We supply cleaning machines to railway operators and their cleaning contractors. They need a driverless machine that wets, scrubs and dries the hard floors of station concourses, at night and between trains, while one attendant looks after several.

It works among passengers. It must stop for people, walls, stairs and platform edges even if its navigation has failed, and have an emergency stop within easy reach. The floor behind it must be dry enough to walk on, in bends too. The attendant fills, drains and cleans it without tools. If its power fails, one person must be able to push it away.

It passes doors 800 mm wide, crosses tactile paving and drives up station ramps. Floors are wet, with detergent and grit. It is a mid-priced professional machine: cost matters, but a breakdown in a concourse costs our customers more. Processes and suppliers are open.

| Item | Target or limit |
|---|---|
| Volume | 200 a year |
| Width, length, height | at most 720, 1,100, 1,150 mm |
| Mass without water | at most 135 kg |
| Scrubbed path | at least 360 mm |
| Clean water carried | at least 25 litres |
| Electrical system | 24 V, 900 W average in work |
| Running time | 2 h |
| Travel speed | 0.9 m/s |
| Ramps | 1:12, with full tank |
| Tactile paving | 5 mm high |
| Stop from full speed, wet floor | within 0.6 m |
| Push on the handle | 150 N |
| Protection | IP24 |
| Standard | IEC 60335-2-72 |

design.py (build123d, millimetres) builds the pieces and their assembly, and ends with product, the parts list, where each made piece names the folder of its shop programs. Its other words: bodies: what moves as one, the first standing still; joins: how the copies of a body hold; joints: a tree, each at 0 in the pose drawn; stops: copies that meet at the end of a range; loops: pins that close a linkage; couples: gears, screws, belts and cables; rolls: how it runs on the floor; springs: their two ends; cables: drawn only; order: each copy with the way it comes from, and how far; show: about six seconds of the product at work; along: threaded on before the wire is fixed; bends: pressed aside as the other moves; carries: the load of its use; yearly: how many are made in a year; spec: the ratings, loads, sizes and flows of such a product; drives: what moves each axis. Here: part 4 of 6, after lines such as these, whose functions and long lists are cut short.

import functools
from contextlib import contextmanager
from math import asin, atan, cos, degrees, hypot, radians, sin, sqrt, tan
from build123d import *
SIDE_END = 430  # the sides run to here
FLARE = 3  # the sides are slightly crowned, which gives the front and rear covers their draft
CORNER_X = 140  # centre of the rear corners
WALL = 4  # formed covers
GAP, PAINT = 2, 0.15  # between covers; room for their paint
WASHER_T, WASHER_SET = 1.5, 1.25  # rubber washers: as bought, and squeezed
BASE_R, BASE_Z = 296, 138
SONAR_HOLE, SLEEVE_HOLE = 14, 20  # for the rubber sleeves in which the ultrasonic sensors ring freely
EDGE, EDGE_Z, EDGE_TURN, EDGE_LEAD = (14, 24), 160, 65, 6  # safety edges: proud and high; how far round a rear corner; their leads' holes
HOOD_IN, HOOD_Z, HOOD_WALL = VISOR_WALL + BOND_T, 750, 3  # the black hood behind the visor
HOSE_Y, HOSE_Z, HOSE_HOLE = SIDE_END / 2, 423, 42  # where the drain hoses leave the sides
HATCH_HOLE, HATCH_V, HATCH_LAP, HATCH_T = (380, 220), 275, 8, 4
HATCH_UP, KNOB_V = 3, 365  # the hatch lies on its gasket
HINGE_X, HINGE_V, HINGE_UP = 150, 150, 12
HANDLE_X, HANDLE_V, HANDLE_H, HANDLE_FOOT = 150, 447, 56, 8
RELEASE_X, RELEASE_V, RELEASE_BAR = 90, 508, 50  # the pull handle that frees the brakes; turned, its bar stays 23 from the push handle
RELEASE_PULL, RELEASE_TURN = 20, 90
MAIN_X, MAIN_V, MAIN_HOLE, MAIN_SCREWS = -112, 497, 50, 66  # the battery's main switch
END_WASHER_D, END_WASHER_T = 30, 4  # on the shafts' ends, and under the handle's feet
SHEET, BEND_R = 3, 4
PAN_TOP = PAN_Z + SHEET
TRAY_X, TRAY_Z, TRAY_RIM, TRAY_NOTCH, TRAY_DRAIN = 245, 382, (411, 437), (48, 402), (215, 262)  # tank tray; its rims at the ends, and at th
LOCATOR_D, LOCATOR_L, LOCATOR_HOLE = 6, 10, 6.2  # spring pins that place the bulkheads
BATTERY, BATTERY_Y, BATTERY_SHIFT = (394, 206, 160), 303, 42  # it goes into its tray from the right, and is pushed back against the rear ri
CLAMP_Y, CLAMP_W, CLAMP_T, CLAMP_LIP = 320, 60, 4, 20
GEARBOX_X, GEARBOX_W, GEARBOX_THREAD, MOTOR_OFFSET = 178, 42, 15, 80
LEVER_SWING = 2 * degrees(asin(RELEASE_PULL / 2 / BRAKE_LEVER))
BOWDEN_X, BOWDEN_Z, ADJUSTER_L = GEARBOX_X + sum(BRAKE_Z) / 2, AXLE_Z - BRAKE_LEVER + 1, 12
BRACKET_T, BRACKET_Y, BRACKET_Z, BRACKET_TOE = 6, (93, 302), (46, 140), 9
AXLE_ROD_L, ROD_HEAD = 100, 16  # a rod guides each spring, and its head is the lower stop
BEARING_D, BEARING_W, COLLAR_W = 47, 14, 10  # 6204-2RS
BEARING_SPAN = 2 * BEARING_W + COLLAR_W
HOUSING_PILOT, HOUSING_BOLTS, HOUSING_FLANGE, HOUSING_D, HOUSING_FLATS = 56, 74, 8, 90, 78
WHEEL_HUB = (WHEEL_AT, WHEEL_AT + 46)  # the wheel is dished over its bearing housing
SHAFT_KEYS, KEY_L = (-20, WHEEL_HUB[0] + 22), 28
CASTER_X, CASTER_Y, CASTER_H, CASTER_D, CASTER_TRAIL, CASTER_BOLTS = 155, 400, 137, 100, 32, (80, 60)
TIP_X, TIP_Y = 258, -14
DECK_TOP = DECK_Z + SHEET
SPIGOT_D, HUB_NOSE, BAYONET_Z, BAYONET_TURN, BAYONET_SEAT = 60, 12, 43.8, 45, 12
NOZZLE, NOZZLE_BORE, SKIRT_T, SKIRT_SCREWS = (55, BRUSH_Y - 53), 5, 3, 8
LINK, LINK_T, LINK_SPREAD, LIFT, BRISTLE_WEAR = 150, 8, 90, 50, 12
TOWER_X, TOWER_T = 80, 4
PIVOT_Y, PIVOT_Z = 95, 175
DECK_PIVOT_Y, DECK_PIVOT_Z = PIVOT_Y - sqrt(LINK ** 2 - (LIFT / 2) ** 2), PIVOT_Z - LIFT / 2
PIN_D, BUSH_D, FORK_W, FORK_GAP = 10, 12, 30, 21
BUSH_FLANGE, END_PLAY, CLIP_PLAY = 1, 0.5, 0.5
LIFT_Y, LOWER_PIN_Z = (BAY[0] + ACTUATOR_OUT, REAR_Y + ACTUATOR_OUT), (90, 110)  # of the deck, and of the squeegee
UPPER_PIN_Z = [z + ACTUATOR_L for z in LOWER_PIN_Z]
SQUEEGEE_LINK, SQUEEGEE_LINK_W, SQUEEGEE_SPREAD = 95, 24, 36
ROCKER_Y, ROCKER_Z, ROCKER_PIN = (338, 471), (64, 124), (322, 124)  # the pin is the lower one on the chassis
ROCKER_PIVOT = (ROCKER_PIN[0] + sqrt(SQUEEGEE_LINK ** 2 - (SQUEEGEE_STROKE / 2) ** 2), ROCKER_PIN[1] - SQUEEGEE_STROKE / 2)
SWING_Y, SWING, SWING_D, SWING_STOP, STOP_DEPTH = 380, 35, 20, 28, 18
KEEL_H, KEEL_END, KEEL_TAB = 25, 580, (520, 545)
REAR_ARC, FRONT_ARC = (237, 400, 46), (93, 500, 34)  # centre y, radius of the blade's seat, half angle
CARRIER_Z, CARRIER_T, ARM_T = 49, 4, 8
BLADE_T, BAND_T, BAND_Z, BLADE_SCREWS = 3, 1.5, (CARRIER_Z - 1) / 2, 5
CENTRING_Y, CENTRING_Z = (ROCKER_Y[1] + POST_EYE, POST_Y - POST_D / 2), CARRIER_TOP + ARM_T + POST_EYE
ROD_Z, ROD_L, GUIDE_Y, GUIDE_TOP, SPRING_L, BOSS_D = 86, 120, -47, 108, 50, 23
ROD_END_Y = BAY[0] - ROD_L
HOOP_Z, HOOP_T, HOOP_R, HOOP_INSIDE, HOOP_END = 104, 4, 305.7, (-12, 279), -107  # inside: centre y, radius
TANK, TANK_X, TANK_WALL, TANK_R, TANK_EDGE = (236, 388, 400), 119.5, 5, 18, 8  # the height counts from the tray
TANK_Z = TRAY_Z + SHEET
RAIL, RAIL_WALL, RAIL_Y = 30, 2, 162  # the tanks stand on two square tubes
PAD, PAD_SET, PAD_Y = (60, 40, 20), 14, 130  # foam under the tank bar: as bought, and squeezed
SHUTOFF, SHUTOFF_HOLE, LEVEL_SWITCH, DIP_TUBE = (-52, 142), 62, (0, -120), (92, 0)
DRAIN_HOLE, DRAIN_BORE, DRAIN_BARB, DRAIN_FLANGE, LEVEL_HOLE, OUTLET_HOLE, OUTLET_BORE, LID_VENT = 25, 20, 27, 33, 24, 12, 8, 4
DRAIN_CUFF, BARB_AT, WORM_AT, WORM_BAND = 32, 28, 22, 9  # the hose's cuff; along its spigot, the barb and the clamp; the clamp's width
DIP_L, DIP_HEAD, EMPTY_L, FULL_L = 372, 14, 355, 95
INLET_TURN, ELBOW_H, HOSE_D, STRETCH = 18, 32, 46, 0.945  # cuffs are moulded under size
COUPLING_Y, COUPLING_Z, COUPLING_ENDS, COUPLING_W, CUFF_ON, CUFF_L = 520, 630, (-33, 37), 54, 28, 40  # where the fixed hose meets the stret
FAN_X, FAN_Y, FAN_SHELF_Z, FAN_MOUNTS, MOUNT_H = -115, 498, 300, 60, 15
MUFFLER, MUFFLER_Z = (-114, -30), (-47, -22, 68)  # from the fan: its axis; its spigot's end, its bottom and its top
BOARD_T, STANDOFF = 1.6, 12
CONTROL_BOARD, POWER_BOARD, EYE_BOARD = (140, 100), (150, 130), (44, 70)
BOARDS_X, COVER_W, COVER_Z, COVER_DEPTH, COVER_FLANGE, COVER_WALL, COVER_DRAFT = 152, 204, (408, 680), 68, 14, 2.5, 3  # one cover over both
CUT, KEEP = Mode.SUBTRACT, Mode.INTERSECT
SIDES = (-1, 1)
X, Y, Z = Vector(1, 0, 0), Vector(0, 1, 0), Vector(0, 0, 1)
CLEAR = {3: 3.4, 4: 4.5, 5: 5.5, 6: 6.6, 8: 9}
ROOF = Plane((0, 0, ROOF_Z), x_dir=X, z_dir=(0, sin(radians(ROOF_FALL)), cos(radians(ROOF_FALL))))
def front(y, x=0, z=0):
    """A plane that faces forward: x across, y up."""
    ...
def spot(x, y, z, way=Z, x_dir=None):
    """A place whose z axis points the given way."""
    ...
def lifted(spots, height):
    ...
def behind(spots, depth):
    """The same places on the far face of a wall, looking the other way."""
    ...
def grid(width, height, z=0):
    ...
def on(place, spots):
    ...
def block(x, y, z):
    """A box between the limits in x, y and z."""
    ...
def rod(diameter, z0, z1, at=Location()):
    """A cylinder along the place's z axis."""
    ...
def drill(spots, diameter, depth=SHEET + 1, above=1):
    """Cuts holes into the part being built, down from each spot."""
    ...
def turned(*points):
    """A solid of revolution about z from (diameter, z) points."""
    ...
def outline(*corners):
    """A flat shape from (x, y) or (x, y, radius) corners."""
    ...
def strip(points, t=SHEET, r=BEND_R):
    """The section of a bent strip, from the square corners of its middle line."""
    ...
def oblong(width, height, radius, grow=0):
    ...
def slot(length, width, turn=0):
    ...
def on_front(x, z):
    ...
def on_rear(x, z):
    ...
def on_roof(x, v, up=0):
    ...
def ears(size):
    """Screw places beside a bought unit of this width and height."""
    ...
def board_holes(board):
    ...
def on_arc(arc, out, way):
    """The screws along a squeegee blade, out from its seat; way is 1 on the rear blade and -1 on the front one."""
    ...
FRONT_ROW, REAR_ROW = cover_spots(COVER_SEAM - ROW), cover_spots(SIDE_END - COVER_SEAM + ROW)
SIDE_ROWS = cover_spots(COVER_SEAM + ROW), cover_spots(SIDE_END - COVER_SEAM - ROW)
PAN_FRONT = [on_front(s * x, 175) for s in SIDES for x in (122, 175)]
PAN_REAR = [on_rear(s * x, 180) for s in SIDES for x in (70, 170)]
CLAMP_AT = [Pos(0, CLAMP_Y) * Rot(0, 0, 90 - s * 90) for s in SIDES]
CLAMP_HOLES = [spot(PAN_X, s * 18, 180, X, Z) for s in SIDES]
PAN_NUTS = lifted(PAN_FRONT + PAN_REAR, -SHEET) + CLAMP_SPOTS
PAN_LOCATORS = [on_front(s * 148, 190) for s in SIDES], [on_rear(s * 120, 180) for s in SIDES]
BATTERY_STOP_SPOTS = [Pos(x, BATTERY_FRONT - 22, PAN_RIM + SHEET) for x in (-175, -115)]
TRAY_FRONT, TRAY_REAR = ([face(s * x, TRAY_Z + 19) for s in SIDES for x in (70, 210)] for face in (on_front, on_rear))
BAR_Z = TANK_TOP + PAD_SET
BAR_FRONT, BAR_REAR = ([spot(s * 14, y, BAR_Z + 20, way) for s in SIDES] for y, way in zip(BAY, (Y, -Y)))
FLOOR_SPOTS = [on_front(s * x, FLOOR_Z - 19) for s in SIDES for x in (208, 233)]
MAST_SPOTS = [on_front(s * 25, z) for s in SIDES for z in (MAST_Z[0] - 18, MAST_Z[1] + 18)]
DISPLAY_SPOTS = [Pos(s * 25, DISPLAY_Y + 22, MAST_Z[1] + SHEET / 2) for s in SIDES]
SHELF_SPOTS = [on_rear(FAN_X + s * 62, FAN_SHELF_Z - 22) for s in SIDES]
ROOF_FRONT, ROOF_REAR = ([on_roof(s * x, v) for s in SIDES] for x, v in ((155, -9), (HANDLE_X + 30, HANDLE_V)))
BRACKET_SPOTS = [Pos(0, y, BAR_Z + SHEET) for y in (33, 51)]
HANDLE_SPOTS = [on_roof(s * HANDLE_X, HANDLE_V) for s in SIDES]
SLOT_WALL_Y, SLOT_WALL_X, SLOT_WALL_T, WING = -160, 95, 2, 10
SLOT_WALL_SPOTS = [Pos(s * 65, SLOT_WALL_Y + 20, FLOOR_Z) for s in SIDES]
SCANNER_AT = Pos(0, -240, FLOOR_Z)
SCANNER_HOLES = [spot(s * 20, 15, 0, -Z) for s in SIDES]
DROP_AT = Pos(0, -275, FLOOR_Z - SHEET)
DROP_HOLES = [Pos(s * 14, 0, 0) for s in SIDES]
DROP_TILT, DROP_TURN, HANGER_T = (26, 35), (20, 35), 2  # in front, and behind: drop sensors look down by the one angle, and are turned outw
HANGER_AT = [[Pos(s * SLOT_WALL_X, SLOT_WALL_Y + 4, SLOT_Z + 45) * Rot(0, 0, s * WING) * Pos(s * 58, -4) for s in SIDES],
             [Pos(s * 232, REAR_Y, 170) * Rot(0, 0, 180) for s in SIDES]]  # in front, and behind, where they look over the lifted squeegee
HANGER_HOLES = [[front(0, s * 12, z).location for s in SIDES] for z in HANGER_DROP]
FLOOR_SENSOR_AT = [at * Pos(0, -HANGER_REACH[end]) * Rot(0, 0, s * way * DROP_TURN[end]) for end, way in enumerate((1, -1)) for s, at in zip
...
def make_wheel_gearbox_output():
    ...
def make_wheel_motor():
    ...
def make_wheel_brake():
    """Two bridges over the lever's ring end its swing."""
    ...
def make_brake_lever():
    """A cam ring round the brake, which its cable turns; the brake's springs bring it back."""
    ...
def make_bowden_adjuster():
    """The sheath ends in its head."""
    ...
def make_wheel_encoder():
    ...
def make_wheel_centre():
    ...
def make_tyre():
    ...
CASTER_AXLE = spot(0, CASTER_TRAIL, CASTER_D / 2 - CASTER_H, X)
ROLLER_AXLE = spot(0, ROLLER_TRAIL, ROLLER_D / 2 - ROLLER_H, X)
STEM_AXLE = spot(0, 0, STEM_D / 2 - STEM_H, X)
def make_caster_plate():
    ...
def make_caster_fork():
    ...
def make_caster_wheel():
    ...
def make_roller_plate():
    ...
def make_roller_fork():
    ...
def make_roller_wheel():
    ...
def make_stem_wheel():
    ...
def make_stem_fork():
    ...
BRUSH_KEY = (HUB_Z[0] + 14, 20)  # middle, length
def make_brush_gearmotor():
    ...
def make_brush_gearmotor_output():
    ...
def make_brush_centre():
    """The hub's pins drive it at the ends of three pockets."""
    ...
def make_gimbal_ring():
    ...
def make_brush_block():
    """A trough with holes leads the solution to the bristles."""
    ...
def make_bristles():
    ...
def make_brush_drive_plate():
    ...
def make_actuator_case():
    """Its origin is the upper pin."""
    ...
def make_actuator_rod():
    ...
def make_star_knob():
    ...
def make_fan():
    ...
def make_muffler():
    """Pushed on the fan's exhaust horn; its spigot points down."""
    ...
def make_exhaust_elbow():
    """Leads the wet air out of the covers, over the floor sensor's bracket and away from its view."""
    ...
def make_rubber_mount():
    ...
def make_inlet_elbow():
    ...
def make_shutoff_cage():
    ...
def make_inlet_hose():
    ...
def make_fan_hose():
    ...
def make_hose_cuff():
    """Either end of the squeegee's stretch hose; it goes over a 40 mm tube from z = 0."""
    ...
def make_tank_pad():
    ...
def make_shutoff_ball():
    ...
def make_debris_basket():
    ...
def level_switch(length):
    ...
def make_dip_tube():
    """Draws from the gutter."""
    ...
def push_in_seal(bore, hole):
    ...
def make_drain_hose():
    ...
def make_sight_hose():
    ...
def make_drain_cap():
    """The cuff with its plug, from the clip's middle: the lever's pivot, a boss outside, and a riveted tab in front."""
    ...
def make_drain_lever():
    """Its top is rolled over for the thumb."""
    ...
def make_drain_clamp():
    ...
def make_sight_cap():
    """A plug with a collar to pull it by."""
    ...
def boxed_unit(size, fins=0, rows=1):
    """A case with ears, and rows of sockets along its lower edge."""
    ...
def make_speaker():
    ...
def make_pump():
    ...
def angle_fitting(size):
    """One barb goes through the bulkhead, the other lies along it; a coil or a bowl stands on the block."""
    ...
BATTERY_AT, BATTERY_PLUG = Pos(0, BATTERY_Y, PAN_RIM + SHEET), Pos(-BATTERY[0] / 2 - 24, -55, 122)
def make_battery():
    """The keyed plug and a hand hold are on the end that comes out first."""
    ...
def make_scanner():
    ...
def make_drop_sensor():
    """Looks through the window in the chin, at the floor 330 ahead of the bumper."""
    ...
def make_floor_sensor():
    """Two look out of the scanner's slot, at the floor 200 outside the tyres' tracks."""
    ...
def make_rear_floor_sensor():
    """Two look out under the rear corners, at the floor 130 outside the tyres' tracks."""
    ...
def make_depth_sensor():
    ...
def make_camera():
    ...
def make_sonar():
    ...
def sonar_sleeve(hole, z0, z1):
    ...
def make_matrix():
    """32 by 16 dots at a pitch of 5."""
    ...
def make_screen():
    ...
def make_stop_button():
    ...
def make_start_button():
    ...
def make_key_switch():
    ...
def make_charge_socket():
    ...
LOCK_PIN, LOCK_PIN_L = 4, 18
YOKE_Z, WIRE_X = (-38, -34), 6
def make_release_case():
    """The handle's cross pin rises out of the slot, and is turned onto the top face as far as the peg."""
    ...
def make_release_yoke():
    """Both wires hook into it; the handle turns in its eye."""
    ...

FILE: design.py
def make_release_handle():
    """Pulled up, it frees both brakes and opens the stop loop; a quarter turn locks it there."""
    low, top, half = YOKE_Z[0] - 0.05, YOKE_Z[1] + 0.05, RELEASE_BAR / 2
    with BuildPart() as part:
        add(turned((0, low - 2), (7, low - 2), (7, low), (5, low), (5, top), (8, top), (8, 10.1), (14, 10.1), (14, 30), (0, 30)))
        add(rod(LOCK_PIN, -LOCK_PIN_L / 2, LOCK_PIN_L / 2, spot(0, 0, 10.05 + LOCK_PIN / 2 - RELEASE_PULL, X)))
        add(spot(0, 0, 30, X) * turned((0, -half), (11, -half), (15, 4 - half), (15, half - 4), (11, half), (0, half)))
    return part.part


MAIN_FLANGE, MAIN_DEPTH = 4, 40


def make_main_switch():
    """Its two studs are under a cover at the lower end."""
    with BuildPart() as part:
        extrude(oblong(MAIN_SCREWS + 14, MAIN_HOLE + 6, 12), MAIN_FLANGE)
        add(rod(MAIN_HOLE - 2, -MAIN_DEPTH, 0))
        add([rod(12.1, -10, MAIN_FLANGE), rod(20.2, -14.1, -9.9)], mode=CUT)
        drill(lifted(MAIN_HOLES, MAIN_FLANGE), CLEAR[4], MAIN_FLANGE + 1)
    return part.part


def make_main_switch_knob():
    top = MAIN_FLANGE + 0.1
    with BuildPart() as part:
        add(turned((0, -14), (20, -14), (20, -10), (12, -10), (12, top), (44, top), (42, top + 6), (0, top + 6)))
        extrude(Plane.XY.offset(top + 6) * slot(40, 10), 14)
    return part.part


def edge_section(r):
    """A safety edge on an upright wall of radius r; the chamber with its contacts is left out"""
    proud, half = EDGE[0], EDGE[1] / 2
    return [(r, EDGE_Z - half), (r + proud, EDGE_Z - half + 3, 6), (r + proud, EDGE_Z + half - 3, 6), (r, EDGE_Z + half)]


def make_side_edge():
    return side_sweep(edge_section(BASE_R), 1, EDGE_Y[:2])


def make_corner_edge():
    start = Plane(CORNER, x_dir=X.rotate(Axis.Z, FLARE), z_dir=(-Y).rotate(Axis.Z, FLARE))
    with BuildPart() as part:
        revolve(start * outline(*edge_section(BASE_R - CORNER_X)), Axis(CORNER, Z), EDGE_TURN)
        add(side_sweep(edge_section(BASE_R), 1, (EDGE_Y[2], 700)))
    return part.part


def make_hatch_knob():
    return turned((4, 0), (14, 0), (12, 10), (25, 15), (25, 19), (20, 22), (0, 22), (0, 14), (4, 14))


def make_handle():
    with BuildPart() as part:
        extrude(front(0) * strip([(-HANDLE_X, 0), (-HANDLE_X, HANDLE_H), (HANDLE_X, HANDLE_H), (HANDLE_X, 0)], 20, 18), 13, both=True)
        fillet([e for face in part.faces().filter_by(Axis.Y) for e in face.edges() if e.center().Z > 1], 6)
        tops = [Pos(s * HANDLE_X, 0, HANDLE_H + 10) for s in SIDES]
        drill(tops, CLEAR[6], HANDLE_H + 11)
        drill(tops, 11, HANDLE_H + 10 - HANDLE_FOOT)
    return part.part


def make_hinge_fixed():
    with BuildPart() as part:
        add([block((-20, 20), (-28, -6), (-HINGE_UP, 4 - HINGE_UP)), rod(4, -20, 20, spot(0, 0, 0, X)), block((-20, 20), (-5, 1), (6, 10))])
        for s in SIDES:
            add([rod(11, s * 8, s * 20, spot(0, 0, 0, X)), block((s * 8, s * 20), (-7, 0), (-HINGE_UP, 7))])
        drill(lifted(HINGE_FIXED, 4), CLEAR[4], 5)
    return part.part


def make_hinge_moving():
    low = HATCH_UP + HATCH_T - HINGE_UP
    with BuildPart() as part:
        add([rod(11, -7.9, 7.9, spot(0, 0, 0, X)), block((-7.9, 7.9), (0, 12), (low, low + 4)), block((-20, 20), (7, 33), (low, low + 4))])
        add(rod(4, -8, 8, spot(0, 0, 0, X)), mode=CUT)
        drill(lifted(HINGE_MOVING, 4), CLEAR[4], 5)
    return part.part


def make_microswitch():
    y, z = SWITCH_Y - TIP_Y, GUIDE_H
    with BuildPart() as part:
        add(block((-8, 8), (y - 15, y + 15), (z, z + 10)))
        drill(lifted(SWITCH_HOLES, 10), 3.1, 11)
    return part.part


def make_switch_lever():
    """The bumper's cam stands 1 from its bent tip and trips the switch within 3; it presses the lever in by 3.5, and then slides along it."""
    with BuildPart() as part:
        with BuildSketch(Plane((0, SWITCH_Y - TIP_Y, GUIDE_H + 3))):
            add(outline((8, 15), (9.6, 15), (16, -14), (10, -20), (9.7, -19.7), (15.6, -13.9), (9.3, 14.6), (8, 14.6)))
        extrude(amount=4)
    return part.part


# ================================================================ Where each copy goes, and in which order
PLACES, BODIES, JOINS, ORDER = {}, {"frame": []}, [], []
STEPS = [ORDER]
HERE = Location()
NAMED = {-1: "right", 1: "left"}
RIGHT_EDGE = Pos(0, 0, 2 * EDGE_Z) * Rot(0, 180, 0)  # a left safety edge, turned over

LINKS = {f"{level} {NAMED[s]} link": (s, up) for level, up in (("lower", 0), ("upper", LINK_SPREAD)) for s in SIDES}
SQUEEGEE_LINKS = {f"{level} {NAMED[s]} squeegee link": (s, up) for level, up in (("lower", 0), ("upper", SQUEEGEE_SPREAD)) for s in SIDES}
LINK_SWING = 2 * degrees(asin(LIFT / 2 / LINK))
PARKED = {**{body: Pos(0, 0, LIFT) for body in ("deck", "brush", "gimbal ring", "brush disc", "deck rod")},
          **{link: Pos(0, PIVOT_Y, PIVOT_Z + up) * Rot(-LINK_SWING, 0, 0) * Pos(0, -PIVOT_Y, -PIVOT_Z - up) for link, (_, up) in LINKS.items()}}


def place(piece, spots, body="frame"):
    """Adds copies of a piece to a body, and returns their names."""
    names = []
    for at in spots if isinstance(spots, list) else [spots]:
        PLACES.setdefault(piece, []).append(PARKED.get(body, HERE) * at)
        names.append(f"{piece}-{len(PLACES[piece])}")
    BODIES.setdefault(body, []).extend(names)
    return names


def put(names, way, travel):
    STEPS[-1].append({"put": names, "from": [round(v, 6) for v in way], "travel": travel})


def fit(piece, spots, travel, way=None, body="frame", join=None):
    """Places copies and puts them in, each along its own z axis unless a way is given; join is (copy, how)."""
    spots = spots if isinstance(spots, list) else [spots]
    names, ways = place(piece, spots, body), {}
    for name, at in zip(names, spots):
        ways.setdefault(tuple(round(v, 6) for v in way or Plane(at).z_dir), []).append(name)
    for direction, together in ways.items():
        put(together, direction, travel)
    if join:
        JOINS.extend([name, *join] for name in names)
    return names


def screws(size, spots, grip=0, body="frame", kind="Screw"):
    """Drives screws through grip millimetres into the spots."""
    return fit(f"{kind} {size}", lifted(spots, grip), float(size.partition("x")[2]) + 2, body=body)


def cover_screws(spots):
    """Rubber washers seal the holes and spare the paint."""
    fit("Cover washer", spots, 5)
    screws("M5x12", spots, WASHER_SET)


def clinch(d, spots, sheet, t=SHEET):
    fit(f"Clinch nut M{d}", behind(spots, t), 4, join=(sheet, "press"))


def by_way_of(*moves):
    """The last step goes by these straight moves, from its place outward."""
    STEPS[-1][-1] = {"put": STEPS[-1][-1]["put"], "path": [list(move) for move in moves]}


def sonars(spots, sleeve, holder, body="frame"):
    """Each ultrasonic sensor sits in a rubber sleeve."""
    for at in spots:
        name, = fit(sleeve, at, 50, body=body, join=(holder, "press"))
        fit("Ultrasonic sensor", at, 50, body=body, join=(name, "press"))


def floor_sensors(bracket, end):
    for hanger, at in zip(HANGER_AT[end], FLOOR_SENSOR_AT[2 * end:]):
        fit(bracket, hanger, 30, -Plane(hanger).y_dir)
        screws("M4x8", on(hanger, HANGER_HOLES[end]), HANGER_T)
        fit(("Floor sensor", "Rear floor sensor")[end], at, 40, -Plane(at).y_dir)
        screws("M3x8", on(at, DROP_HOLES), HANGER_T)


def pinned(piece, at, grip, body, clip_way):
    """A clevis pin along its z axis, with its E-clip."""
    fit(piece, at, grip + 8, body=body)
    fit("E-clip", spot(*(at * Pos(0, 0, -grip - CLIP_PLAY - 1.15)).position, Plane(at).z_dir, -clip_way), 16, clip_way, body)


@contextmanager
def group(name, way, travel):
    """What is fitted inside is built aside, and then put in as one."""
    STEPS.append([])
    yield
    steps = STEPS.pop()
    STEPS[-1].append({"group": name, "steps": steps})
    put([f"@{name}"], way, travel)


# Screws in metal threads get medium thread locker, unless they have a lock nut or lie on a cover.

# ---- Chassis: MIG fillet welds; then the pivots are drilled in line, and it is powder coated
fit("Floor pan", HERE, 10)
fit("Axle lug", [Pos(s * AXLE_LUG_X, 0) for s in SIDES], 100, -Z, join=("Floor pan-1", "weld"))
fit("Caster pad", CASTER_AT, 20, -Z, join=("Floor pan-1", "weld"))
fit("Rocker lug", [Pos(s * (ROCKER_GRIP - TOWER_T) / 2, 0) for s in SIDES], 100, join=("Floor pan-1", "weld"))
fit("Link tower", [Pos(s * (TOWER_X + TOWER_T / 2), 0) for s in SIDES], 100, join=("Floor pan-1", "weld"))
fit("Weld nut M6", behind(PAN_NUTS, SHEET), 4, join=("Floor pan-1", "weld"))
with group("battery tray", Z, 100):
    fit("Battery tray", HERE, 10, join=("Floor pan-1", "weld"))
    clinch(5, BATTERY_STOP_SPOTS, "Battery tray-1")
fit("Spring pin", lifted(PAN_LOCATORS[0] + PAN_LOCATORS[1], -LOCATOR_L), LOCATOR_L + 2, join=("Floor pan-1", "press"))
fit("Grommet", [Pos(x, y, PAN_TOP) for x, y in PAN_WAYS], 10)

# ---- The swinging axle; a fixture holds its springs down while the rods' nuts go on
with group("axle", -Z, 110):
    fit("Axle bracket", HERE, 10, body="axle")
    fit("Spring seat", SEAT_AT, 20, -Y, "axle", ("Axle bracket-1", "weld"))
    fit("Bush 10", AXLE_PIVOT_AT, 10, body="axle", join=("Axle bracket-1", "press"))
    fit("Bowden adjuster", ADJUSTER_AT, ADJUSTER_L + 2, body="axle")
    fit("Axle spring", lifted(SEAT_AT, BRACKET_T), 80, body="axle")
    fit("Static strap", STATIC_AT, 20, body="axle")
    screws("M5x8", [STATIC_AT], STRAP_T, "axle")
fit("Shoulder screw 10x10", AXLE_SCREW_AT, 25)
fit("Thin nut M8", behind(AXLE_SCREW_AT, LINK_T), 10)

axle_rods = fit("Shoulder screw 10x100", AXLE_ROD_AT, AXLE_ROD_L + 15)
fit("Lock nut M8", behind(AXLE_ROD_AT, SHEET), 12)

# ---- Brush deck on its four links
with group("deck", -Y, 400):
    fit("Deck plate", BRUSH_AT, 10, body="deck")
    fit("Deck rim", BRUSH_AT, 30, -Z, "deck", ("Deck plate-1", "weld"))
    fit("Deck tower", [Pos(s * (TOWER_X + TOWER_T / 2), DECK_PIVOT_Y) for s in SIDES], 30, Z, "deck", ("Deck plate-1", "weld"))
    fit("Deck lug", [Pos(s * (FORK_W - TOWER_T) / 2, LIFT_Y[0]) for s in SIDES], 30, Z, "deck", ("Deck plate-1", "weld"))
    fit("Nozzle", Pos(*NOZZLE, DECK_TOP), 30, Z, "deck", ("Deck plate-1", "weld"))
    fit("Deck skirt", BRUSH_AT, 80, -Z, "deck")
    fit("Skirt band", BRUSH_AT, 80, -Z, "deck")
    screws("M5x10", on(BRUSH_AT, SKIRT_SPOTS), SKIRT_T + BAND_T, "deck")
    put(place("Brush gearmotor", BRUSH_AT, "deck") + place("Brush gearmotor output", BRUSH_AT, "brush"), Z, 240)
    screws("M8x12", on(BRUSH_AT, BRUSH_MOTOR_HOLES), SHEET, "deck")
    fit("Key 6x6x20", BRUSH_AT * key_plane(BRUSH_KEY[0]).location, 10, body="brush")
    with group("hub", -Z, 40):
        fit("Brush hub", BRUSH_AT, 10, body="brush")
        fit("Magnet", on(BRUSH_AT, HUB_MAGNETS), 30, -Z, "brush", ("Brush hub-1", "glue"))
        fit("Dowel", lifted(on(BRUSH_AT, BAYONET_PINS), -BAYONET_SEAT), 35, body="brush", join=("Brush hub-1", "press"))
    hub_end = BRUSH_AT * spot(0, 0, HUB_Z[0], -Z)
    fit("End washer", hub_end, HUB_NOSE + 4, body="brush")
    screws("M8x16", [hub_end], END_WASHER_T, "brush")

for link, (s, up) in LINKS.items():
    face = s * (TOWER_X + TOWER_T)
    ends = {"frame": Vector(face, PIVOT_Y, PIVOT_Z + up), "deck": Vector(face, DECK_PIVOT_Y, DECK_PIVOT_Z + up)}
    with group(link, Z, 200):
        name, = fit("Link", spot(*(ends["frame"] + s * X * (END_PLAY + BUSH_FLANGE + LINK_T / 2)), s * X, ends["deck"] - ends["frame"]), 10, body=link)
        fit("Bush 10", [spot(*(end + s * X * (END_PLAY + BUSH_FLANGE)), -s * X) for end in ends.values()], 10, body=link, join=(name, "press"))
    for body, end in ends.items():
        fit("Shoulder screw 10x10", spot(*end, s * X), 25, body=body)
        fit("Lock nut M8", spot(*(end - s * X * TOWER_T), -s * X), 10, body=body)


def actuator_pin(y, z, body):
    pinned("Actuator pin", spot(FORK_W / 2, y, z, X), FORK_W, body, Y)


def hang_actuator(name, k):
    fit("Actuator clevis", CLEVIS_AT[k], 20)
    screws("M6x12", on(CLEVIS_AT[k], CLEVIS_HOLES), SHEET)
    top = Pos(0, LIFT_Y[k], UPPER_PIN_Z[k])
    put(place("Actuator case", top, f"{name} actuator") + place("Actuator rod", top, f"{name} rod"), Y, 45)
    actuator_pin(LIFT_Y[k], UPPER_PIN_Z[k], f"{name} actuator")


# ---- Front bulkhead, the deck's actuator and the bumper
with group("front bulkhead", Z, 300):
    fit("Front bulkhead", HERE, 10)
    clinch(5, FRONT_M5, "Front bulkhead-1")
    clinch(4, FRONT_M4, "Front bulkhead-1")
    fit("Standoff", lifted(STANDOFF_SPOTS, -SHEET), 14, Y, join=("Front bulkhead-1", "press"))
    fit("Grommet", [on_front(*way) for way in FRONT_WAYS], 10)
    hang_actuator("deck", 0)
    for s, tip, bar in zip(SIDES, TIP_AT, STIFFENER_AT):
        fit("Leg stiffener", bar, 20, Y)
        screws("M5x12", on(bar, STIFFENER_HOLES), SHEET)
        fit("Bumper guide", tip, 60, -Y)
        screws("M5x30", on(bar, GUIDE_SCREWS))
        caster = f"{NAMED[s]} front caster"
        put(place("Roller plate", tip) + place("Roller fork", tip, caster) + place("Roller wheel", tip * ROLLER_AXLE, f"{caster} wheel"), -Z, 20)
        screws("M5x50", on(tip, ROLLER_HOLES), GUIDE_H, kind="Cap screw")
        turn = tip * Pos(0, 0, 2 * (GUIDE_H) + 10) * Rot(0, 180, 0) if s < 0 else tip
        put(place("Microswitch", turn) + place("Switch lever", turn), Z, 15)
        screws("2.9x19", on(tip, SWITCH_HOLES), 10, kind="Tapping screw")
by_way_of(-Y * (SHEET + 1), Z * 300)
screws("M6x12", PAN_FRONT)
actuator_pin(LIFT_Y[0], LOWER_PIN_Z[0], "deck rod")
ORDER[-2] = {"put": ORDER[-2]["put"], "path": [[FORK_W + 8, 0, 0], [0, -LIFT_Y[0], 0], [0, 0, 300]]}

ROD_ENDS = [spot(s * TIP_X, ROD_END_Y, ROD_Z, Y) for s in SIDES]
with group("bumper", -Y, 340):
    fit("Bumper", HERE, 10, body="bumper")
    with group("hoop", Y, 300):
        fit("Bumper hoop", HERE, 10, body="bumper")
        for s, at in zip(SIDES, ROD_ENDS):
            name, = fit(f"{NAMED[s].title()} bumper block", HERE, 30, -Z, "bumper", ("Bumper-1", "glue"))  # solvent cement
            fit("Insert", at, 65, body="bumper", join=(name, "press"))  # melted in
            screws("3.5x13", HOOP_SPOTS[s], HOOP_T, "bumper", "Tapping screw")
    sonars(BUMPER_SONAR_AT, "Bumper sleeve", "Bumper-1", "bumper")
    fit("Bumper spring", [spot(s * TIP_X, GUIDE_Y - SPRING_L, ROD_Z, Y) for s in SIDES], 45, body="bumper")
fit("Shoulder screw 10x120", ROD_ENDS, ROD_L + 15, body="bumper")

# ---- Wheel drives and casters
for s, at in zip(SIDES, DRIVE_AT):
    wheel, out, motor = f"{NAMED[s]} wheel", s * X, at * Pos(MOTOR_OFFSET, 0) * Rot(0, 0, -s * 90)
    put(place("Wheel gearbox", at, "axle") + place("Wheel gearbox output", at, wheel) + [name for part in ("Wheel motor", "Wheel brake", "Wheel encoder") for name in place(part, motor, "axle")]
        + place("Brake lever", motor * Rot(0, 0, -s * LEVER_SWING / 2), f"{NAMED[s]} brake lever"), -Z, 150)
    with group(f"{NAMED[s]} hub", out, 60):
        shaft, = fit("Wheel shaft", at, 10, body=wheel)
        outers = []
        for z, way in ((0, -out), (BEARING_W + COLLAR_W, out)):
            inner, outer = place("Bearing inner ring", at * Pos(0, 0, z), wheel), place("Bearing outer ring", at * Pos(0, 0, z), "axle")
            put(inner + outer, way, 80)
            JOINS.append([*inner, shaft, "press"])
            outers += outer
        housing, = fit("Bearing housing", at, 100, body="axle")
        JOINS.extend([outer, housing, "press"] for outer in outers)
        fit("Seal sleeve", at * Pos(0, 0, BEARING_SPAN), 65, body=wheel)
        fit("Shaft seal", at * Pos(0, 0, HOUSING_END - 7.5), 65, body="axle", join=(housing, "press"))
        fit("Key 6x6x28", [at * key_plane(z).location for z in SHAFT_KEYS], 10, body=wheel)
    screws("M8x25", on(at, DRIVE_BOLTS), BRACKET_T + HOUSING_FLANGE, "axle", "Cap screw")
    put(place("Wheel centre", at, wheel) + place("Tyre", at, wheel), out, 60)
    fit("End washer", at * Pos(0, 0, WHEEL_HUB[1]), 10, body=wheel)
    screws("M8x16", [at * Pos(0, 0, WHEEL_HUB[1])], END_WASHER_T, wheel)  # the key takes the torque

for s, at in zip(SIDES, CASTER_AT):
    put(place("Caster plate", at) + place("Caster fork", at, f"{NAMED[s]} caster") + place("Caster wheel", at * CASTER_AXLE, f"{NAMED[s]} caster wheel"), -Z, 100)
    screws("M8x12", behind(on(at, grid(*CASTER_BOLTS)), 0), 4)

# ---- Squeegee's rocker and arm on their four links
with group("rocker", -Z, 180):
    fit("Rocker", HERE, 10, body="rocker")
    fit("Bush 20", [spot(0, SWING_Y, z, way) for z, way in zip(ROCKER_Z, (-Z, Z))], 15, body="rocker", join=("Rocker-1", "press"))
    swing_stop, = fit("Dowel", Pos(0, SWING_Y - SWING_STOP, ROCKER_Z[0] - 9), 20, -Z, "rocker", ("Rocker-1", "press"))
    with group("arm", -Z, 80):
        fit("Squeegee arm", HERE, 10, body="squeegee")
        fit("Swing pin", Pos(0, SWING_Y), KEEL_H + 15, Z, "squeegee", ("Squeegee arm-1", "weld"))  # on the arm's underside only
        fit("Arm keel", HERE, 40, -Z, "squeegee", ("Squeegee arm-1", "weld"))
        JOINS.append(["Arm keel-1", "Swing pin-1", "weld"])
    fit("End washer", Pos(0, SWING_Y, SWING_TOP), 10, body="squeegee")
    screws("M8x16", [Pos(0, SWING_Y, SWING_TOP)], END_WASHER_T, "squeegee")
    fit("Spring post", POST_AT[0], 12, body="rocker")
    fit("Centring spring", spot(0, CENTRING_Y[0], CENTRING_Z, Y), 10, body="rocker")
    fit("Spring post", POST_AT[1], 12, body="squeegee")
    for link, (s, up) in SQUEEGEE_LINKS.items():
        fixed, moving = (Vector(s * (FORK_W / 2 + END_PLAY + BUSH_FLANGE + LINK_T / 2), y, z + up) for y, z in (ROCKER_PIN, ROCKER_PIVOT))
        with group(link, s * X, 30):
            name, = fit("Squeegee link", spot(*fixed, s * X, moving - fixed), 10, body=link)
            fit("Bush 10", [spot(*(end + way * LINK_T / 2), way) for end, way in ((fixed, s * X), (moving, -s * X))], 10, body=link, join=(name, "press"))
        fit("Shoulder screw 10x10", spot(s * FORK_W / 2, moving.Y, moving.Z, s * X), 25, body="rocker")
for up, clip_way in ((0, -Z), (SQUEEGEE_SPREAD, Z)):
    pinned("Rocker pin", spot(ROCKER_GRIP / 2, ROCKER_PIN[0], ROCKER_PIN[1] + up, X), ROCKER_GRIP, "frame", clip_way)
ORDER[-2] = {"put": ORDER[-2]["put"], "path": [[ROCKER_GRIP + 8, 0, 0], [0, 0, 32], [-ROCKER_GRIP - 8, 0, 0], [0, 300, 0]]}  # the upper pin goes in through the notch

# ---- Tank tray and rear bulkhead
with group("tank tray", Y, 420):
    fit("Tank tray", HERE, 10)
    clinch(5, lifted(TRAY_FRONT + TRAY_REAR, -SHEET), "Tank tray-1")
    rails = fit("Tank rail", [Pos(0, HOSE_Y + s * RAIL_Y, TANK_Z + RAIL / 2) for s in SIDES], 70, join=("Tank tray-1", "weld"))
    fit("Outlet spigot", spot(*TRAY_DRAIN, TRAY_Z, -Z), 10, join=("Tank tray-1", "weld"))
screws("M5x10", TRAY_FRONT)
with group("rear bulkhead", Y, 250):
    fit("Rear bulkhead", HERE, 10)
    clinch(5, REAR_M5, "Rear bulkhead-1")
    clinch(4, REAR_M4, "Rear bulkhead-1")
    clinch(6, lifted(HANDLE_SPOTS, -HOOD_WALL), "Rear bulkhead-1")
    fit("Grommet", [on_rear(*way) for way in REAR_WAYS], 10)
    fit("Hose grommet", [on_rear(*way) for way in SUCTION_WAYS], 10)
    floor_sensors("Rear sensor bracket", 1)
    hang_actuator("squeegee", 1)
screws("M6x12", PAN_REAR)
screws("M5x10", TRAY_REAR)
actuator_pin(LIFT_Y[1], LOWER_PIN_Z[1], "squeegee rod")

# ---- Pump and electrics
for unit, (at, size) in {**FRONT_UNITS, **REAR_UNITS}.items():
    fit(unit.removesuffix(" 2"), at, 100)
    screws("M4x8", on(at, ears(size)), 2)
for board, at, size in (("Control board", CONTROL_AT, CONTROL_BOARD), ("Power board", POWER_AT, POWER_BOARD)):
    fit(board, at * Pos(0, 0, STANDOFF - SHEET), 40)
    screws("M3x8", on(at, board_holes(size)), STANDOFF - SHEET + BOARD_T)
fit("Board cover", COVER_AT, 80)
screws("M4x8", COVER_SPOTS, COVER_WALL)

# ---- Sensors
with group("scanner floor", -Y, 300):
    fit("Scanner floor", HERE, 10)
    clinch(4, SLOT_WALL_SPOTS, "Scanner floor-1")
    fit("Small grommet", SCANNER_WAYS, 10)
    fit("Scanner", SCANNER_AT, 20)
    screws("M3x8", on(SCANNER_AT, SCANNER_HOLES), SHEET)
    fit("Drop sensor", DROP_AT, 20, -Z)
    screws("M3x8", on(DROP_AT, DROP_HOLES), SHEET)
    with group("slot wall", Z, 100):
        fit("Slot wall", HERE, 10)
        clinch(4, WING_SPOTS, "Slot wall-1", SLOT_WALL_T)
        floor_sensors("Sensor bracket", 0)
    screws("M4x8", SLOT_WALL_SPOTS, SLOT_WALL_T)
screws("M5x10", FLOOR_SPOTS, SHEET)
with group("mast", -Y, 120):
    fit("Sensor mast", HERE, 10)
    clinch(5, DISPLAY_SPOTS, "Sensor mast-1")
    fit("Depth sensor", DEPTH_AT, 20)
    screws("M4x8", on(DEPTH_AT, DEPTH_HOLES), SHEET)
    fit("Camera", CAMERA_AT, 20)
    screws("M3x8", on(CAMERA_AT, CAMERA_HOLES), SHEET)
screws("M5x10", MAST_SPOTS, SHEET)
with group("face", Z, 60):
    fit("Display plate", HERE, 10)
    eye_spots = [at for eye in EYE_AT for at in on(eye, EYE_HOLES)]
    fit("Standoff", lifted(eye_spots, -SHEET), 14, Y, join=("Display plate-1", "press"))
    fit("LED matrix", MATRIX_AT, 20)
    screws("M3x8", on(MATRIX_AT, MATRIX_HOLES), SHEET)
    fit("Eye board", lifted(EYE_AT, STANDOFF - SHEET), 20)
    fit("Eye lens", lifted(EYE_AT, STANDOFF - SHEET + BOARD_T), 20)
    screws("M3x12", eye_spots, STANDOFF - SHEET + BOARD_T + LENS_FOOT)
screws("M5x10", DISPLAY_SPOTS, SHEET)

# ---- Tanks; "weld" on their spigots is spin welding
for s, at, use in zip(SIDES, TANK_AT, ("Recovery", "Solution")):
    with group(f"{use.lower()} tank", Z, 620):
        name, = fit(f"{use} tank", at, 10)
        JOINS.extend([name, rail, "rests"] for rail in rails)
        fit("Drain spigot", at * drain_spot(s), 10, join=(name, "weld"))
        switch = "Full switch" if s < 0 else "Empty switch"
        put(place(switch, at * LEVEL_SPOT) + place(f"{switch} seal", at * LEVEL_SPOT), Z, TANK[2])
        JOINS.append([f"{switch} seal-1", name, "press"])
        if s < 0:
            put(place("Shut-off cage", SHUTOFF_AT) + place("Shut-off seal", SHUTOFF_AT) + place("Shut-off ball", SHUTOFF_AT * Pos(0, 0, -85)), Z, 115)
            JOINS.append(["Shut-off seal-1", name, "press"])
            fit("Debris basket", at * NECK_SPOT, 115, join=(name, "rests"))
        else:
            put(place("Dip tube", at * DIP_SPOT) + place("Dip tube seal", at * DIP_SPOT), Z, TANK[2])
            JOINS += [["Dip tube seal-1", name, "press"], ["Dip tube-1", "Dip tube seal-1", "press"]]
fit("Strainer", STRAINER_AT, 20)
by_way_of(-Y * 20, Z * 150)
screws("M4x8", on(STRAINER_AT, ears(STRAINER)), 2)
with group("recovery lid", Z, 130):
    fit("Recovery lid", INLET_AT, 10)
    fit("Lid gasket", INLET_AT * Pos(0, 0, -GASKET_T), 15, -Z, join=("Recovery lid-1", "glue"))
    fit("Inlet elbow", INLET_AT, 25, join=("Recovery lid-1", "glue"))
JOINS.append(["Lid gasket-1", "Recovery tank-1", "rests"])
fit("Solution lid", TANK_AT[1] * NECK_SPOT, 130, join=("Solution tank-1", "rests"))
with group("tank bar", Z, 220):
    fit("Tank bar", HERE, 10)
    clinch(5, BRACKET_SPOTS, "Tank bar-1")
    fit("Tank pad", [Pos(0, HOSE_Y + s * PAD_Y, BAR_Z) for s in SIDES], 10, -Z, join=("Tank bar-1", "glue"))
screws("M5x10", BAR_FRONT + BAR_REAR, SHEET)
fit("Button bracket", HERE, 200)
screws("M5x10", BRACKET_SPOTS, SHEET)

# ---- Air hoses and fan; "press" is a stretched cuff, which the suction draws tight
with group("inlet hose", Plane(INLET_AT).y_dir, 260):
    fit("Coupling bracket", COUPLING_AT, 10)
    fit("Hose coupling", COUPLING_AT * Pos(0, 0, COUPLING_ENDS[0]), 50, join=("Coupling bracket-1", "weld"))
    fit("Hose cuff", COUPLING_CUFF, 40, join=("Hose coupling-1", "press"))
    with group("hose and clamp", Plane(DOWNPIPE).z_dir, 40):
        fit("Inlet hose", HERE, 10, join=("Hose coupling-1", "press"))
        fit("Hose clamp 46", DOWNPIPE * Pos(0, 0, 12), 25, -Plane(DOWNPIPE).z_dir, join=("Inlet hose-1", "clamp"))
JOINS.append(["Inlet hose-1", "Inlet elbow-1", "press"])
screws("M5x10", COUPLING_SPOTS, SHEET)
fit("Fan hose", HERE, 80, Y, join=("Shut-off cage-1", "press"))
with group("fan", -Z, 330):
    fit("Fan", FAN_AT, 10, join=("Fan hose-1", "press"))
    fit("Rubber mount", on(FAN_AT, FAN_HOLES), 12)
    fit("Fan shelf", HERE, 90, -Z)
    screws("M5x8", on(FAN_AT, FAN_HOLES), MOUNT_H + SHEET)
    fit("Muffler", FAN_AT, 30, -X, join=("Fan-1", "press"))
    with group("exhaust", -Z, 30):
        fit("Exhaust elbow", HERE, 10, join=("Muffler-1", "press"))
        fit("Hose clamp 46", FAN_AT * Pos(*MUFFLER, MUFFLER_Z[1] - 12) * Rot(0, 0, 45), 25, join=("Exhaust elbow-1", "clamp"))
by_way_of(-Z * 26, Y * 170)
screws("M5x10", SHELF_SPOTS, SHEET)

# ---- Hood, with its controls and hatch
with group("hood", Z, 300):
    fit("Hood", HERE, 10)
    fit("Hood seal", HERE, 200, join=("Hood-1", "glue"))
    fit("Hatch gasket", on_roof(0, HATCH_V), 10, join=("Hood-1", "glue"))
    fit("Touch screen", ROOF.location, 40)
    screws("M3x8", on(ROOF.location, SCREEN_HOLES), HOOD_WALL)
    for button, at in zip(("Stop button", "Key switch", "Start button"), BUTTON_AT):
        fit(button, at, 50)
    put(place("Release case", RELEASE_AT) + place("Release yoke", RELEASE_AT, "release yoke") + place("Release handle", RELEASE_AT, "release handle"), ROOF.z_dir, 50)
    fit("Panel nut", behind(BUTTON_AT + [RELEASE_AT], HOOD_WALL), 45)
    put(place("Main switch", MAIN_AT) + place("Main switch knob", MAIN_AT, "main switch knob"), ROOF.z_dir, MAIN_DEPTH + 5)
    screws("M4x16", on(MAIN_AT, MAIN_HOLES), MAIN_FLANGE)
    fit("Lock nut M4", behind(on(MAIN_AT, MAIN_HOLES), HOOD_WALL), 12)
    for at in CLIP_AT:
        fit("Hose clip", at, 30, Plane(at).x_dir)
        screws("3.5x13", on(at, CLIP_HOLES), HOOD_WALL, kind="Tapping screw")
    fit("Hatch", HERE, 30, ROOF.z_dir, "hatch")
    fit("Hatch knob", KNOB_SPOT, 10, body="hatch")
    screws("M4x16", behind([KNOB_SPOT], 0), HATCH_T, "hatch")
    for at in HINGE_AT:
        put(place("Hinge fixed leaf", at) + place("Hinge moving leaf", at, "hatch"), ROOF.z_dir, 20)
        for holes, wall, body in ((on(at, HINGE_FIXED), HOOD_WALL, "frame"), (on(at, HINGE_MOVING), HATCH_T, "hatch")):
            screws("M4x16", holes, 4, body)
            fit("Lock nut M4", behind(holes, wall), 12, body=body)
cover_screws(ROOF_FRONT + ROOF_REAR)
fit("End washer", lifted(HANDLE_SPOTS, -HOOD_WALL), 10)  # the handle stands on the bulkhead through them, clear of the hood
fit("Handle", on_roof(0, HANDLE_V, END_WASHER_T - HOOD_WALL), 40)
fit("Cap screw M6x20", lifted(HANDLE_SPOTS, END_WASHER_T - HOOD_WALL + HANDLE_FOOT), HANDLE_H + 24)
with group("visor", -ROOF.y_dir, 260):
    fit("Visor", ROOF.location, 10)
    fit("Bonding tape", ROOF.location, 260, ROOF.y_dir, join=("Visor-1", "glue"))
    fit("Visor tape", HERE, 260, -Y, join=("Visor-1", "glue"))
JOINS.append(["Bonding tape-1", "Hood-1", "glue"])

# ---- Battery: it comes out once the right side's covers, one clamp and the stop are off
for s, at in zip(SIDES[::-1], CLAMP_AT[::-1]):
    if s < 0:
        fit("Battery", BATTERY_AT, BATTERY_SHIFT)
        by_way_of(-Y * BATTERY_SHIFT, -X * (BATTERY[0] + 110))
        fit("Battery stop", HERE, BATTERY[0] + 30, -X)
        fit("Thumb screw", lifted(BATTERY_STOP_SPOTS, SHEET), 12)
    fit("Battery clamp", at, 130, s * X)
    screws("M6x12", on(at, CLAMP_HOLES), CLAMP_T)

# ---- Covers and drain hoses
fit("Front base", HERE, 350, -Y)
cover_screws(FRONT_ROW[0])
with group("front shell", -Y, 350):
    fit("Front shell", HERE, 10)
    fit("Camera bezel", BEZEL_AT, 15, join=("Front shell-1", "glue"))
    for at in lifted(SONAR_AT, PAINT):
        ring, = fit("Sonar ring", at, 50, join=("Front shell-1", "glue"))
        sonars([at], "Sonar sleeve", ring)
cover_screws(FRONT_ROW[1])
with group("rear base", Y, 220):
    fit("Rear base", HERE, 10)
    sonars(REAR_SONAR_AT, "Sonar sleeve", "Rear base-1")
    for s, at in zip(SIDES, (RIGHT_EDGE, HERE)):
        fit("Corner edge", at, 40, (s * X + Y).normalized(), join=("Rear base-1", "glue"))
fit("Rear shell", HERE, 220, Y)
cover_screws(REAR_ROW[0] + REAR_ROW[1])
# The clamps hang open on the barbed spigots; the hoses' cuffs are pushed through them, and they are tightened from below before the base covers go on.
fit("Hose clamp 32", [spot(s * (TANK_X + TANK[0] / 2 + WORM_AT), HOSE_Y, HOSE_Z, s * X, -s * Y) for s in SIDES], 40)

fit("Side shell", Pos(0, SIDE_END) * Rot(0, 0, 180), 80, -X)
fit("Side shell", HERE, 80, X)
cover_screws(SIDE_ROWS[0][1] + SIDE_ROWS[1][1])
put(place("Drain hose", HERE) + [name for part in ("Drain cap", "Drain lever", "Drain clamp") for name in place(part, CLIP_AT[0])], -X, 80)
put(place("Sight hose", HERE) + place("Sight cap", CLIP_AT[1]), X, 80)
JOINS += [["Hose clamp 32-1", "Drain hose-1", "clamp"], ["Hose clamp 32-2", "Sight hose-1", "clamp"]]
JOINS += [["Drain hose-1", "Drain spigot-1", "press"], ["Sight hose-1", "Drain spigot-2", "press"], ["Drain cap-1", "Hose clip-1", "snap"], ["Sight cap-1", "Hose clip-2", "snap"]]
with group("right base", -X, 80):
    fit("Right base", HERE, 10)
    fit("Socket gasket", SOCKET_AT, 5)
    fit("Charge socket", lifted([SOCKET_AT], WASHER_SET), 50)
    fit("Panel nut", behind([SOCKET_AT], WALL), 45)
    sonars(SIDE_SONAR_AT[-1], "Sonar sleeve", "Right base-1")
    fit("Side edge", RIGHT_EDGE, 30, -X, join=("Right base-1", "glue"))
with group("left base", X, 80):
    fit("Left base", HERE, 10)
    sonars(SIDE_SONAR_AT[1], "Sonar sleeve", "Left base-1")
    fit("Side edge", HERE, 30, X, join=("Left base-1", "glue"))
cover_screws(SIDE_ROWS[0][0] + SIDE_ROWS[1][0])

# ---- Brush and squeegee
BRUSH_PARTS = {"Brush centre": "brush", "Brush drive plate": "brush", "Gimbal ring": "gimbal ring", "Brush block": "brush disc", "Bristles": "brush disc"}
put([name for part, body in BRUSH_PARTS.items() for name in place(part, BRUSH_AT, body)], -Z, 60)
ORDER[-1]["turn"] = {"at": BRUSH_AT.position, "axis": Z, "angle": BAYONET_TURN}
JOINS += [[f"Magnet-{n}", "Brush drive plate-1", "magnet"] for n in (1, 2, 3)]
with group("squeegee", Y, 200):
    fit("Squeegee carrier", HERE, 10, body="squeegee")
    for wall in ("Front wall", "Rear wall"):
        fit(wall, HERE, 30, -Z, "squeegee", ("Squeegee carrier-1", "weld"))
    fit("Suction outlet", OUTLET_AT, 20, Z, "squeegee", ("Squeegee carrier-1", "weld"))
    fit("Weld nut M8", behind(KNOB_AT, CARRIER_T) + STEM_NUTS, 35, body="squeegee", join=("Squeegee carrier-1", "weld"))
    fit("Hose cuff", OUTLET_CUFF, 40, body="squeegee", join=("Suction outlet-1", "press"))
    for end, arc, way in (("Front", FRONT_ARC, -1), ("Rear", REAR_ARC, 1)):
        fit(f"{end} blade", HERE, 50, -Z, "squeegee")
        fit(f"{end} band", HERE, 50, -Z, "squeegee")
        fit("Thumb screw", on_arc(arc, BLADE_T + BAND_T + (0.1 if way < 0 else 0), way), 12, body="squeegee")  # on the hollow front band, a head bears at its rim
    for s, wheel, roller in zip(SIDES, SQUEEGEE_WHEEL_AT, END_ROLLER_AT):
        put(place("Stem fork", wheel, "squeegee") + place("Stem wheel", wheel * STEM_AXLE, f"{NAMED[s]} squeegee wheel"), -Z, 50)
        fit("End roller", roller * Pos(0, 0, 0.2), 20, body=f"{NAMED[s]} end roller")
        fit("Shoulder screw 10x12", roller, 30, body="squeegee")
        fit("Lock nut M8", behind([roller], CARRIER_T), 12, body="squeegee")
    fit("Thin nut M8", lifted(STEM_NUTS, WELD_NUT[8][1]), 20, body="squeegee")  # locks the casters' setting
fit("Star knob", lifted(KNOB_AT, ARM_T), 22, body="squeegee")


def copies(piece, shape):
    return [at * shape for at in PLACES[piece]]


if __name__ == "__main__":
    assembly = Compound(children=[
        *copies("Floor pan", make_floor_pan()),  # Floor pan
        *copies("Axle bracket", make_axle_bracket()),  # Axle bracket
        *copies("Axle lug", make_axle_lug()),  # Axle lug
        *copies("Spring seat", make_spring_seat()),  # Spring seat
        *copies("Axle spring", make_axle_spring()),  # Axle spring
        *copies("Caster pad", make_caster_pad()),  # Caster pad
        *copies("Rocker lug", make_rocker_lug()),  # Rocker lug
        *copies("Link tower", make_link_tower()),  # Link tower
        *copies("Front bulkhead", make_front_bulkhead()),  # Front bulkhead
        *copies("Rear bulkhead", make_rear_bulkhead()),  # Rear bulkhead
        *copies("Tank tray", make_tank_tray()),  # Tank tray
        *copies("Tank rail", make_tank_rail()),  # Tank rail
        *copies("Tank bar", make_tank_bar()),  # Tank bar
        *copies("Button bracket", make_button_bracket()),  # Button bracket
        *copies("Leg stiffener", make_leg_stiffener()),  # Leg stiffener
        *copies("Battery tray", make_battery_tray()),  # Battery tray
        *copies("Battery clamp", make_battery_clamp()),  # Battery clamp
        *copies("Battery stop", make_battery_stop()),  # Battery stop
        *copies("Static strap", make_static_strap()),  # Static strap
        *copies("Scanner floor", make_scanner_floor()),  # Scanner floor
        *copies("Slot wall", make_slot_wall()),  # Slot wall
        *copies("Sensor bracket", make_sensor_bracket()),  # Sensor bracket
        *copies("Rear sensor bracket", make_rear_sensor_bracket()),  # Rear sensor bracket
        *copies("Sensor mast", make_sensor_mast()),  # Sensor mast
        *copies("Display plate", make_display_plate()),  # Display plate
        *copies("Fan shelf", make_fan_shelf()),  # Fan shelf
        *copies("Coupling bracket", make_coupling_bracket()),  # Coupling bracket
        *copies("Hose coupling", make_hose_coupling()),  # Hose coupling
        *copies("Actuator clevis", make_actuator_clevis()),  # Actuator clevis
        *copies("Actuator pin", make_actuator_pin()),  # Actuator pin
        *copies("Rocker pin", make_rocker_pin()),  # Rocker pin
        *copies("Bearing housing", make_bearing_housing()),  # Bearing housing
        *copies("Wheel shaft", make_wheel_shaft()),  # Wheel shaft
        *copies("Seal sleeve", make_seal_sleeve()),  # Seal sleeve
        *copies("End washer", make_end_washer()),  # End washer
        *copies("Deck plate", make_deck_plate()),  # Deck plate
        *copies("Deck rim", make_deck_rim()),  # Deck rim
        *copies("Deck skirt", make_deck_skirt()),  # Deck skirt
        *copies("Skirt band", make_skirt_band()),  # Skirt band
        *copies("Deck tower", make_deck_tower()),  # Deck tower
        *copies("Deck lug", make_deck_lug()),  # Deck lug
        *copies("Nozzle", make_nozzle()),  # Nozzle
        *copies("Link", make_link()),  # Link
        *copies("Brush hub", make_brush_hub()),  # Brush hub
        *copies("Rocker", make_rocker()),  # Rocker
        *copies("Squeegee link", make_squeegee_link()),  # Squeegee link
        *copies("Squeegee arm", make_squeegee_arm()),  # Squeegee arm
        *copies("Arm keel", make_arm_keel()),  # Arm keel
        *copies("Swing pin", make_swing_pin()),  # Swing pin
        *copies("Squeegee carrier", make_squeegee_carrier()),  # Squeegee carrier
        *copies("Front wall", make_front_wall()),  # Front wall
        *copies("Rear wall", make_rear_wall()),  # Rear wall
        *copies("Front blade", make_front_blade()),  # Front blade
        *copies("Rear blade", make_rear_blade()),  # Rear blade
        *copies("Front band", make_front_band()),  # Front band
        *copies("Rear band", make_rear_band()),  # Rear band
        *copies("Suction outlet", make_suction_outlet()),  # Suction outlet
        *copies("End roller", make_end_roller()),  # End roller
        *copies("Bumper guide", make_bumper_guide()),  # Bumper guide
        *copies("Right bumper block", make_right_bumper_block()),  # Right bumper block
        *copies("Left bumper block", make_left_bumper_block()),  # Left bumper block
        *copies("Bumper hoop", make_bumper_hoop()),  # Bumper hoop
        *copies("Bumper spring", make_bumper_spring()),  # Bumper spring
        *copies("Centring spring", make_centring_spring()),  # Centring spring
        *copies("Recovery tank", make_recovery_tank()),  # Recovery tank
        *copies("Solution tank", make_solution_tank()),  # Solution tank
        *copies("Drain spigot", make_drain_spigot()),  # Drain spigot
        *copies("Outlet spigot", make_outlet_spigot()),  # Outlet spigot
        *copies("Recovery lid", make_recovery_lid()),  # Recovery lid
        *copies("Solution lid", make_solution_lid()),  # Solution lid
        *copies("Lid gasket", make_lid_gasket()),  # Lid gasket
        *copies("Control board", make_control_board()),  # Control board
        *copies("Power board", make_power_board()),  # Power board
        *copies("Board cover", make_board_cover()),  # Board cover
        *copies("Eye board", make_eye_board()),  # Eye board
        *copies("Eye lens", make_eye_lens()),  # Eye lens
        *copies("Front shell", make_front_shell()),  # Front shell
        *copies("Side shell", make_side_shell()),  # Side shell
        *copies("Rear shell", make_rear_shell()),  # Rear shell
        *copies("Front base", make_front_base()),  # Front base
        *copies("Right base", make_right_base()),  # Right base
        *copies("Left base", make_left_base()),  # Left base
        *copies("Rear base", make_rear_base()),  # Rear base
        *copies("Bumper", make_bumper()),  # Bumper
        *copies("Hood", make_hood()),  # Hood
        *copies("Visor", make_visor()),  # Visor
        *copies("Hatch", make_hatch()),  # Hatch
        *copies("Hatch gasket", make_hatch_gasket()),  # Hatch gasket
        *copies("Hood seal", make_hood_seal()),  # Hood seal
        *copies("Camera bezel", make_camera_bezel()),  # Camera bezel
        *copies("Sonar ring", make_sonar_ring()),  # Sonar ring
        *copies("Hose clip", make_hose_clip()),  # Hose clip
        *copies("Wheel gearbox", make_wheel_gearbox()),  # Wheel gearbox
        *copies("Wheel gearbox output", make_wheel_gearbox_output()),  # Wheel gearbox output
        *copies("Wheel motor", make_wheel_motor()),  # Wheel motor
        *copies("Wheel brake", make_wheel_brake()),  # Wheel brake
        *copies("Brake lever", make_brake_lever()),  # Brake lever
        *copies("Bowden adjuster", make_bowden_adjuster()),  # Bowden adjuster
        *copies("Wheel encoder", make_wheel_encoder()),  # Wheel encoder
        *copies("Wheel centre", make_wheel_centre()),  # Wheel centre
        *copies("Tyre", make_tyre()),  # Tyre
        *copies("Bearing inner ring", make_bearing_inner()),  # Bearing inner ring
        *copies("Bearing outer ring", make_bearing_outer()),  # Bearing outer ring
        *copies("Shaft seal", make_shaft_seal()),  # Shaft seal
        *copies("Key 6x6x28", key(KEY_L)),  # Key 6x6x28
        *copies("Key 6x6x20", key(BRUSH_KEY[1])),  # Key 6x6x20
        *copies("Caster plate", make_caster_plate()),  # Caster plate
        *copies("Caster fork", make_caster_fork()),  # Caster fork
        *copies("Caster wheel", make_caster_wheel()),  # Caster wheel
        *copies("Roller plate", make_roller_plate()),  # Roller plate
        *copies("Roller fork", make_roller_fork()),  # Roller fork
        *copies("Roller wheel", make_roller_wheel()),  # Roller wheel
        *copies("Stem fork", make_stem_fork()),  # Stem fork
        *copies("Stem wheel", make_stem_wheel()),  # Stem wheel
        *copies("Brush gearmotor", make_brush_gearmotor()),  # Brush gearmotor
        *copies("Brush gearmotor output", make_brush_gearmotor_output()),  # Brush gearmotor output
        *copies("Brush centre", make_brush_centre()),  # Brush centre
        *copies("Gimbal ring", make_gimbal_ring()),  # Gimbal ring
        *copies("Brush block", make_brush_block()),  # Brush block
        *copies("Bristles", make_bristles()),  # Bristles
        *copies("Brush drive plate", make_brush_drive_plate()),  # Brush drive plate
        *copies("Handle", make_handle()),  # Handle
        *copies("Inlet hose", make_inlet_hose()),  # Inlet hose
        *copies("Fan hose", make_fan_hose()),  # Fan hose
        *copies("Hose cuff", make_hose_cuff()),  # Hose cuff
        *copies("Hose clamp 46", hose_clamp(HOSE_D - 0.6)),  # Hose clamp 46
        *copies("Hose clamp 32", hose_clamp(DRAIN_CUFF - 0.6)),  # Hose clamp 32
        *copies("Cap screw M6x20", cap_screw(6, 20)),  # Cap screw M6x20
        *copies("Actuator case", make_actuator_case()),  # Actuator case
        *copies("Actuator rod", make_actuator_rod()),  # Actuator rod
        *copies("Star knob", make_star_knob()),  # Star knob
        *copies("Fan", make_fan()),  # Fan
        *copies("Muffler", make_muffler()),  # Muffler
        *copies("Exhaust elbow", make_exhaust_elbow()),  # Exhaust elbow
        *copies("Rubber mount", make_rubber_mount()),  # Rubber mount
        *copies("Inlet elbow", make_inlet_elbow()),  # Inlet elbow
        *copies("Shut-off cage", make_shutoff_cage()),  # Shut-off cage
        *copies("Shut-off seal", push_in_seal(54, SHUTOFF_HOLE)),  # Shut-off seal
        *copies("Shut-off ball", make_shutoff_ball()),  # Shut-off ball
        *copies("Debris basket", make_debris_basket()),  # Debris basket
        *copies("Full switch", level_switch(FULL_L)),  # Full switch
        *copies("Full switch seal", push_in_seal(14, LEVEL_HOLE)),  # Full switch seal
        *copies("Empty switch", level_switch(EMPTY_L)),  # Empty switch
        *copies("Empty switch seal", push_in_seal(14, LEVEL_HOLE)),  # Empty switch seal
        *copies("Dip tube", make_dip_tube()),  # Dip tube
        *copies("Dip tube seal", push_in_seal(14, LEVEL_HOLE)),  # Dip tube seal
        *copies("Tank pad", make_tank_pad()),  # Tank pad
        *copies("Drain hose", make_drain_hose()),  # Drain hose
        *copies("Drain cap", make_drain_cap()),  # Drain cap
        *copies("Drain lever", make_drain_lever()),  # Drain lever
        *copies("Drain clamp", make_drain_clamp()),  # Drain clamp
        *copies("Sight hose", make_sight_hose()),  # Sight hose
        *copies("Sight cap", make_sight_cap()),  # Sight cap
        *copies("Pump", make_pump()),  # Pump
        *copies("Solenoid valve", angle_fitting(VALVE)),  # Solenoid valve
        *copies("Strainer", angle_fitting(STRAINER)),  # Strainer
        *copies("Battery", make_battery()),  # Battery
        *copies("Fuse box", boxed_unit(FUSE, rows=2)),  # Fuse box
        *copies("Drive fuse", boxed_unit(DRIVE_FUSE)),  # Drive fuse
        *copies("Charge diode", boxed_unit(DIODE)),  # Charge diode
        *copies("Main switch", make_main_switch()),  # Main switch
        *copies("Main switch knob", make_main_switch_knob()),  # Main switch knob
        *copies("Contactor", boxed_unit(CONTACTOR)),  # Contactor
        *copies("Computer", boxed_unit(COMPUTER, 11)),  # Computer
        *copies("Wheel driver", boxed_unit(DRIVER, 10)),  # Wheel driver
        *copies("Converter", boxed_unit(CONVERTER, 4)),  # Converter
        *copies("Safety relay", boxed_unit(RELAY, rows=3)),  # Safety relay
        *copies("Sonar interface", boxed_unit(RANGER, rows=2)),  # Sonar interface
        *copies("Speaker", make_speaker()),  # Speaker
        *copies("Scanner", make_scanner()),  # Scanner
        *copies("Drop sensor", make_drop_sensor()),  # Drop sensor
        *copies("Floor sensor", make_floor_sensor()),  # Floor sensor
        *copies("Rear floor sensor", make_rear_floor_sensor()),  # Rear floor sensor
        *copies("Depth sensor", make_depth_sensor()),  # Depth sensor
        *copies("Camera", make_camera()),  # Camera
        *copies("Ultrasonic sensor", make_sonar()),  # Ultrasonic sensor
        *copies("Sonar sleeve", sonar_sleeve(SLEEVE_HOLE, -10, 2)),  # Sonar sleeve
        *copies("Bumper sleeve", sonar_sleeve(SONAR_HOLE, -8, 1)),  # Bumper sleeve
        *copies("Side edge", make_side_edge()),  # Side edge
        *copies("Corner edge", make_corner_edge()),  # Corner edge
        *copies("LED matrix", make_matrix()),  # LED matrix
        *copies("Touch screen", make_screen()),  # Touch screen
        *copies("Stop button", make_stop_button()),  # Stop button
        *copies("Key switch", make_key_switch()),  # Key switch
        *copies("Start button", make_start_button()),  # Start button
        *copies("Charge socket", make_charge_socket()),  # Charge socket
        *copies("Release case", make_release_case()),  # Release case
        *copies("Release yoke", make_release_yoke()),  # Release yoke
        *copies("Release handle", make_release_handle()),  # Release handle
        *copies("Panel nut", make_panel_nut()),  # Panel nut
        *copies("Hinge fixed leaf", make_hinge_fixed()),  # Hinge fixed leaf
        *copies("Hinge moving leaf", make_hinge_moving()),  # Hinge moving leaf
        *copies("Hatch knob", make_hatch_knob()),  # Hatch knob
        *copies("Microswitch", make_microswitch()),  # Microswitch
        *copies("Switch lever", make_switch_lever()),  # Switch lever
        *copies("Cover washer", rubber_washer(5, 10)),  # Cover washer
        *copies("Socket gasket", rubber_washer(22, 28)),  # Socket gasket
        *copies("Bonding tape", make_bonding_tape()),  # Bonding tape
        *copies("Visor tape", make_visor_tape()),  # Visor tape
        *copies("Small grommet", grommet(SMALL_HOLE)),  # Small grommet
        *copies("Grommet", grommet(GROMMET_HOLE)),  # Grommet
        *copies("Hose grommet", grommet(SUCTION_HOLE)),  # Hose grommet
        *copies("Bush 10", flanged_bush(PIN_D, LINK_T)),  # Bush 10
        *copies("Bush 20", flanged_bush(SWING_D, 11)),  # Bush 20
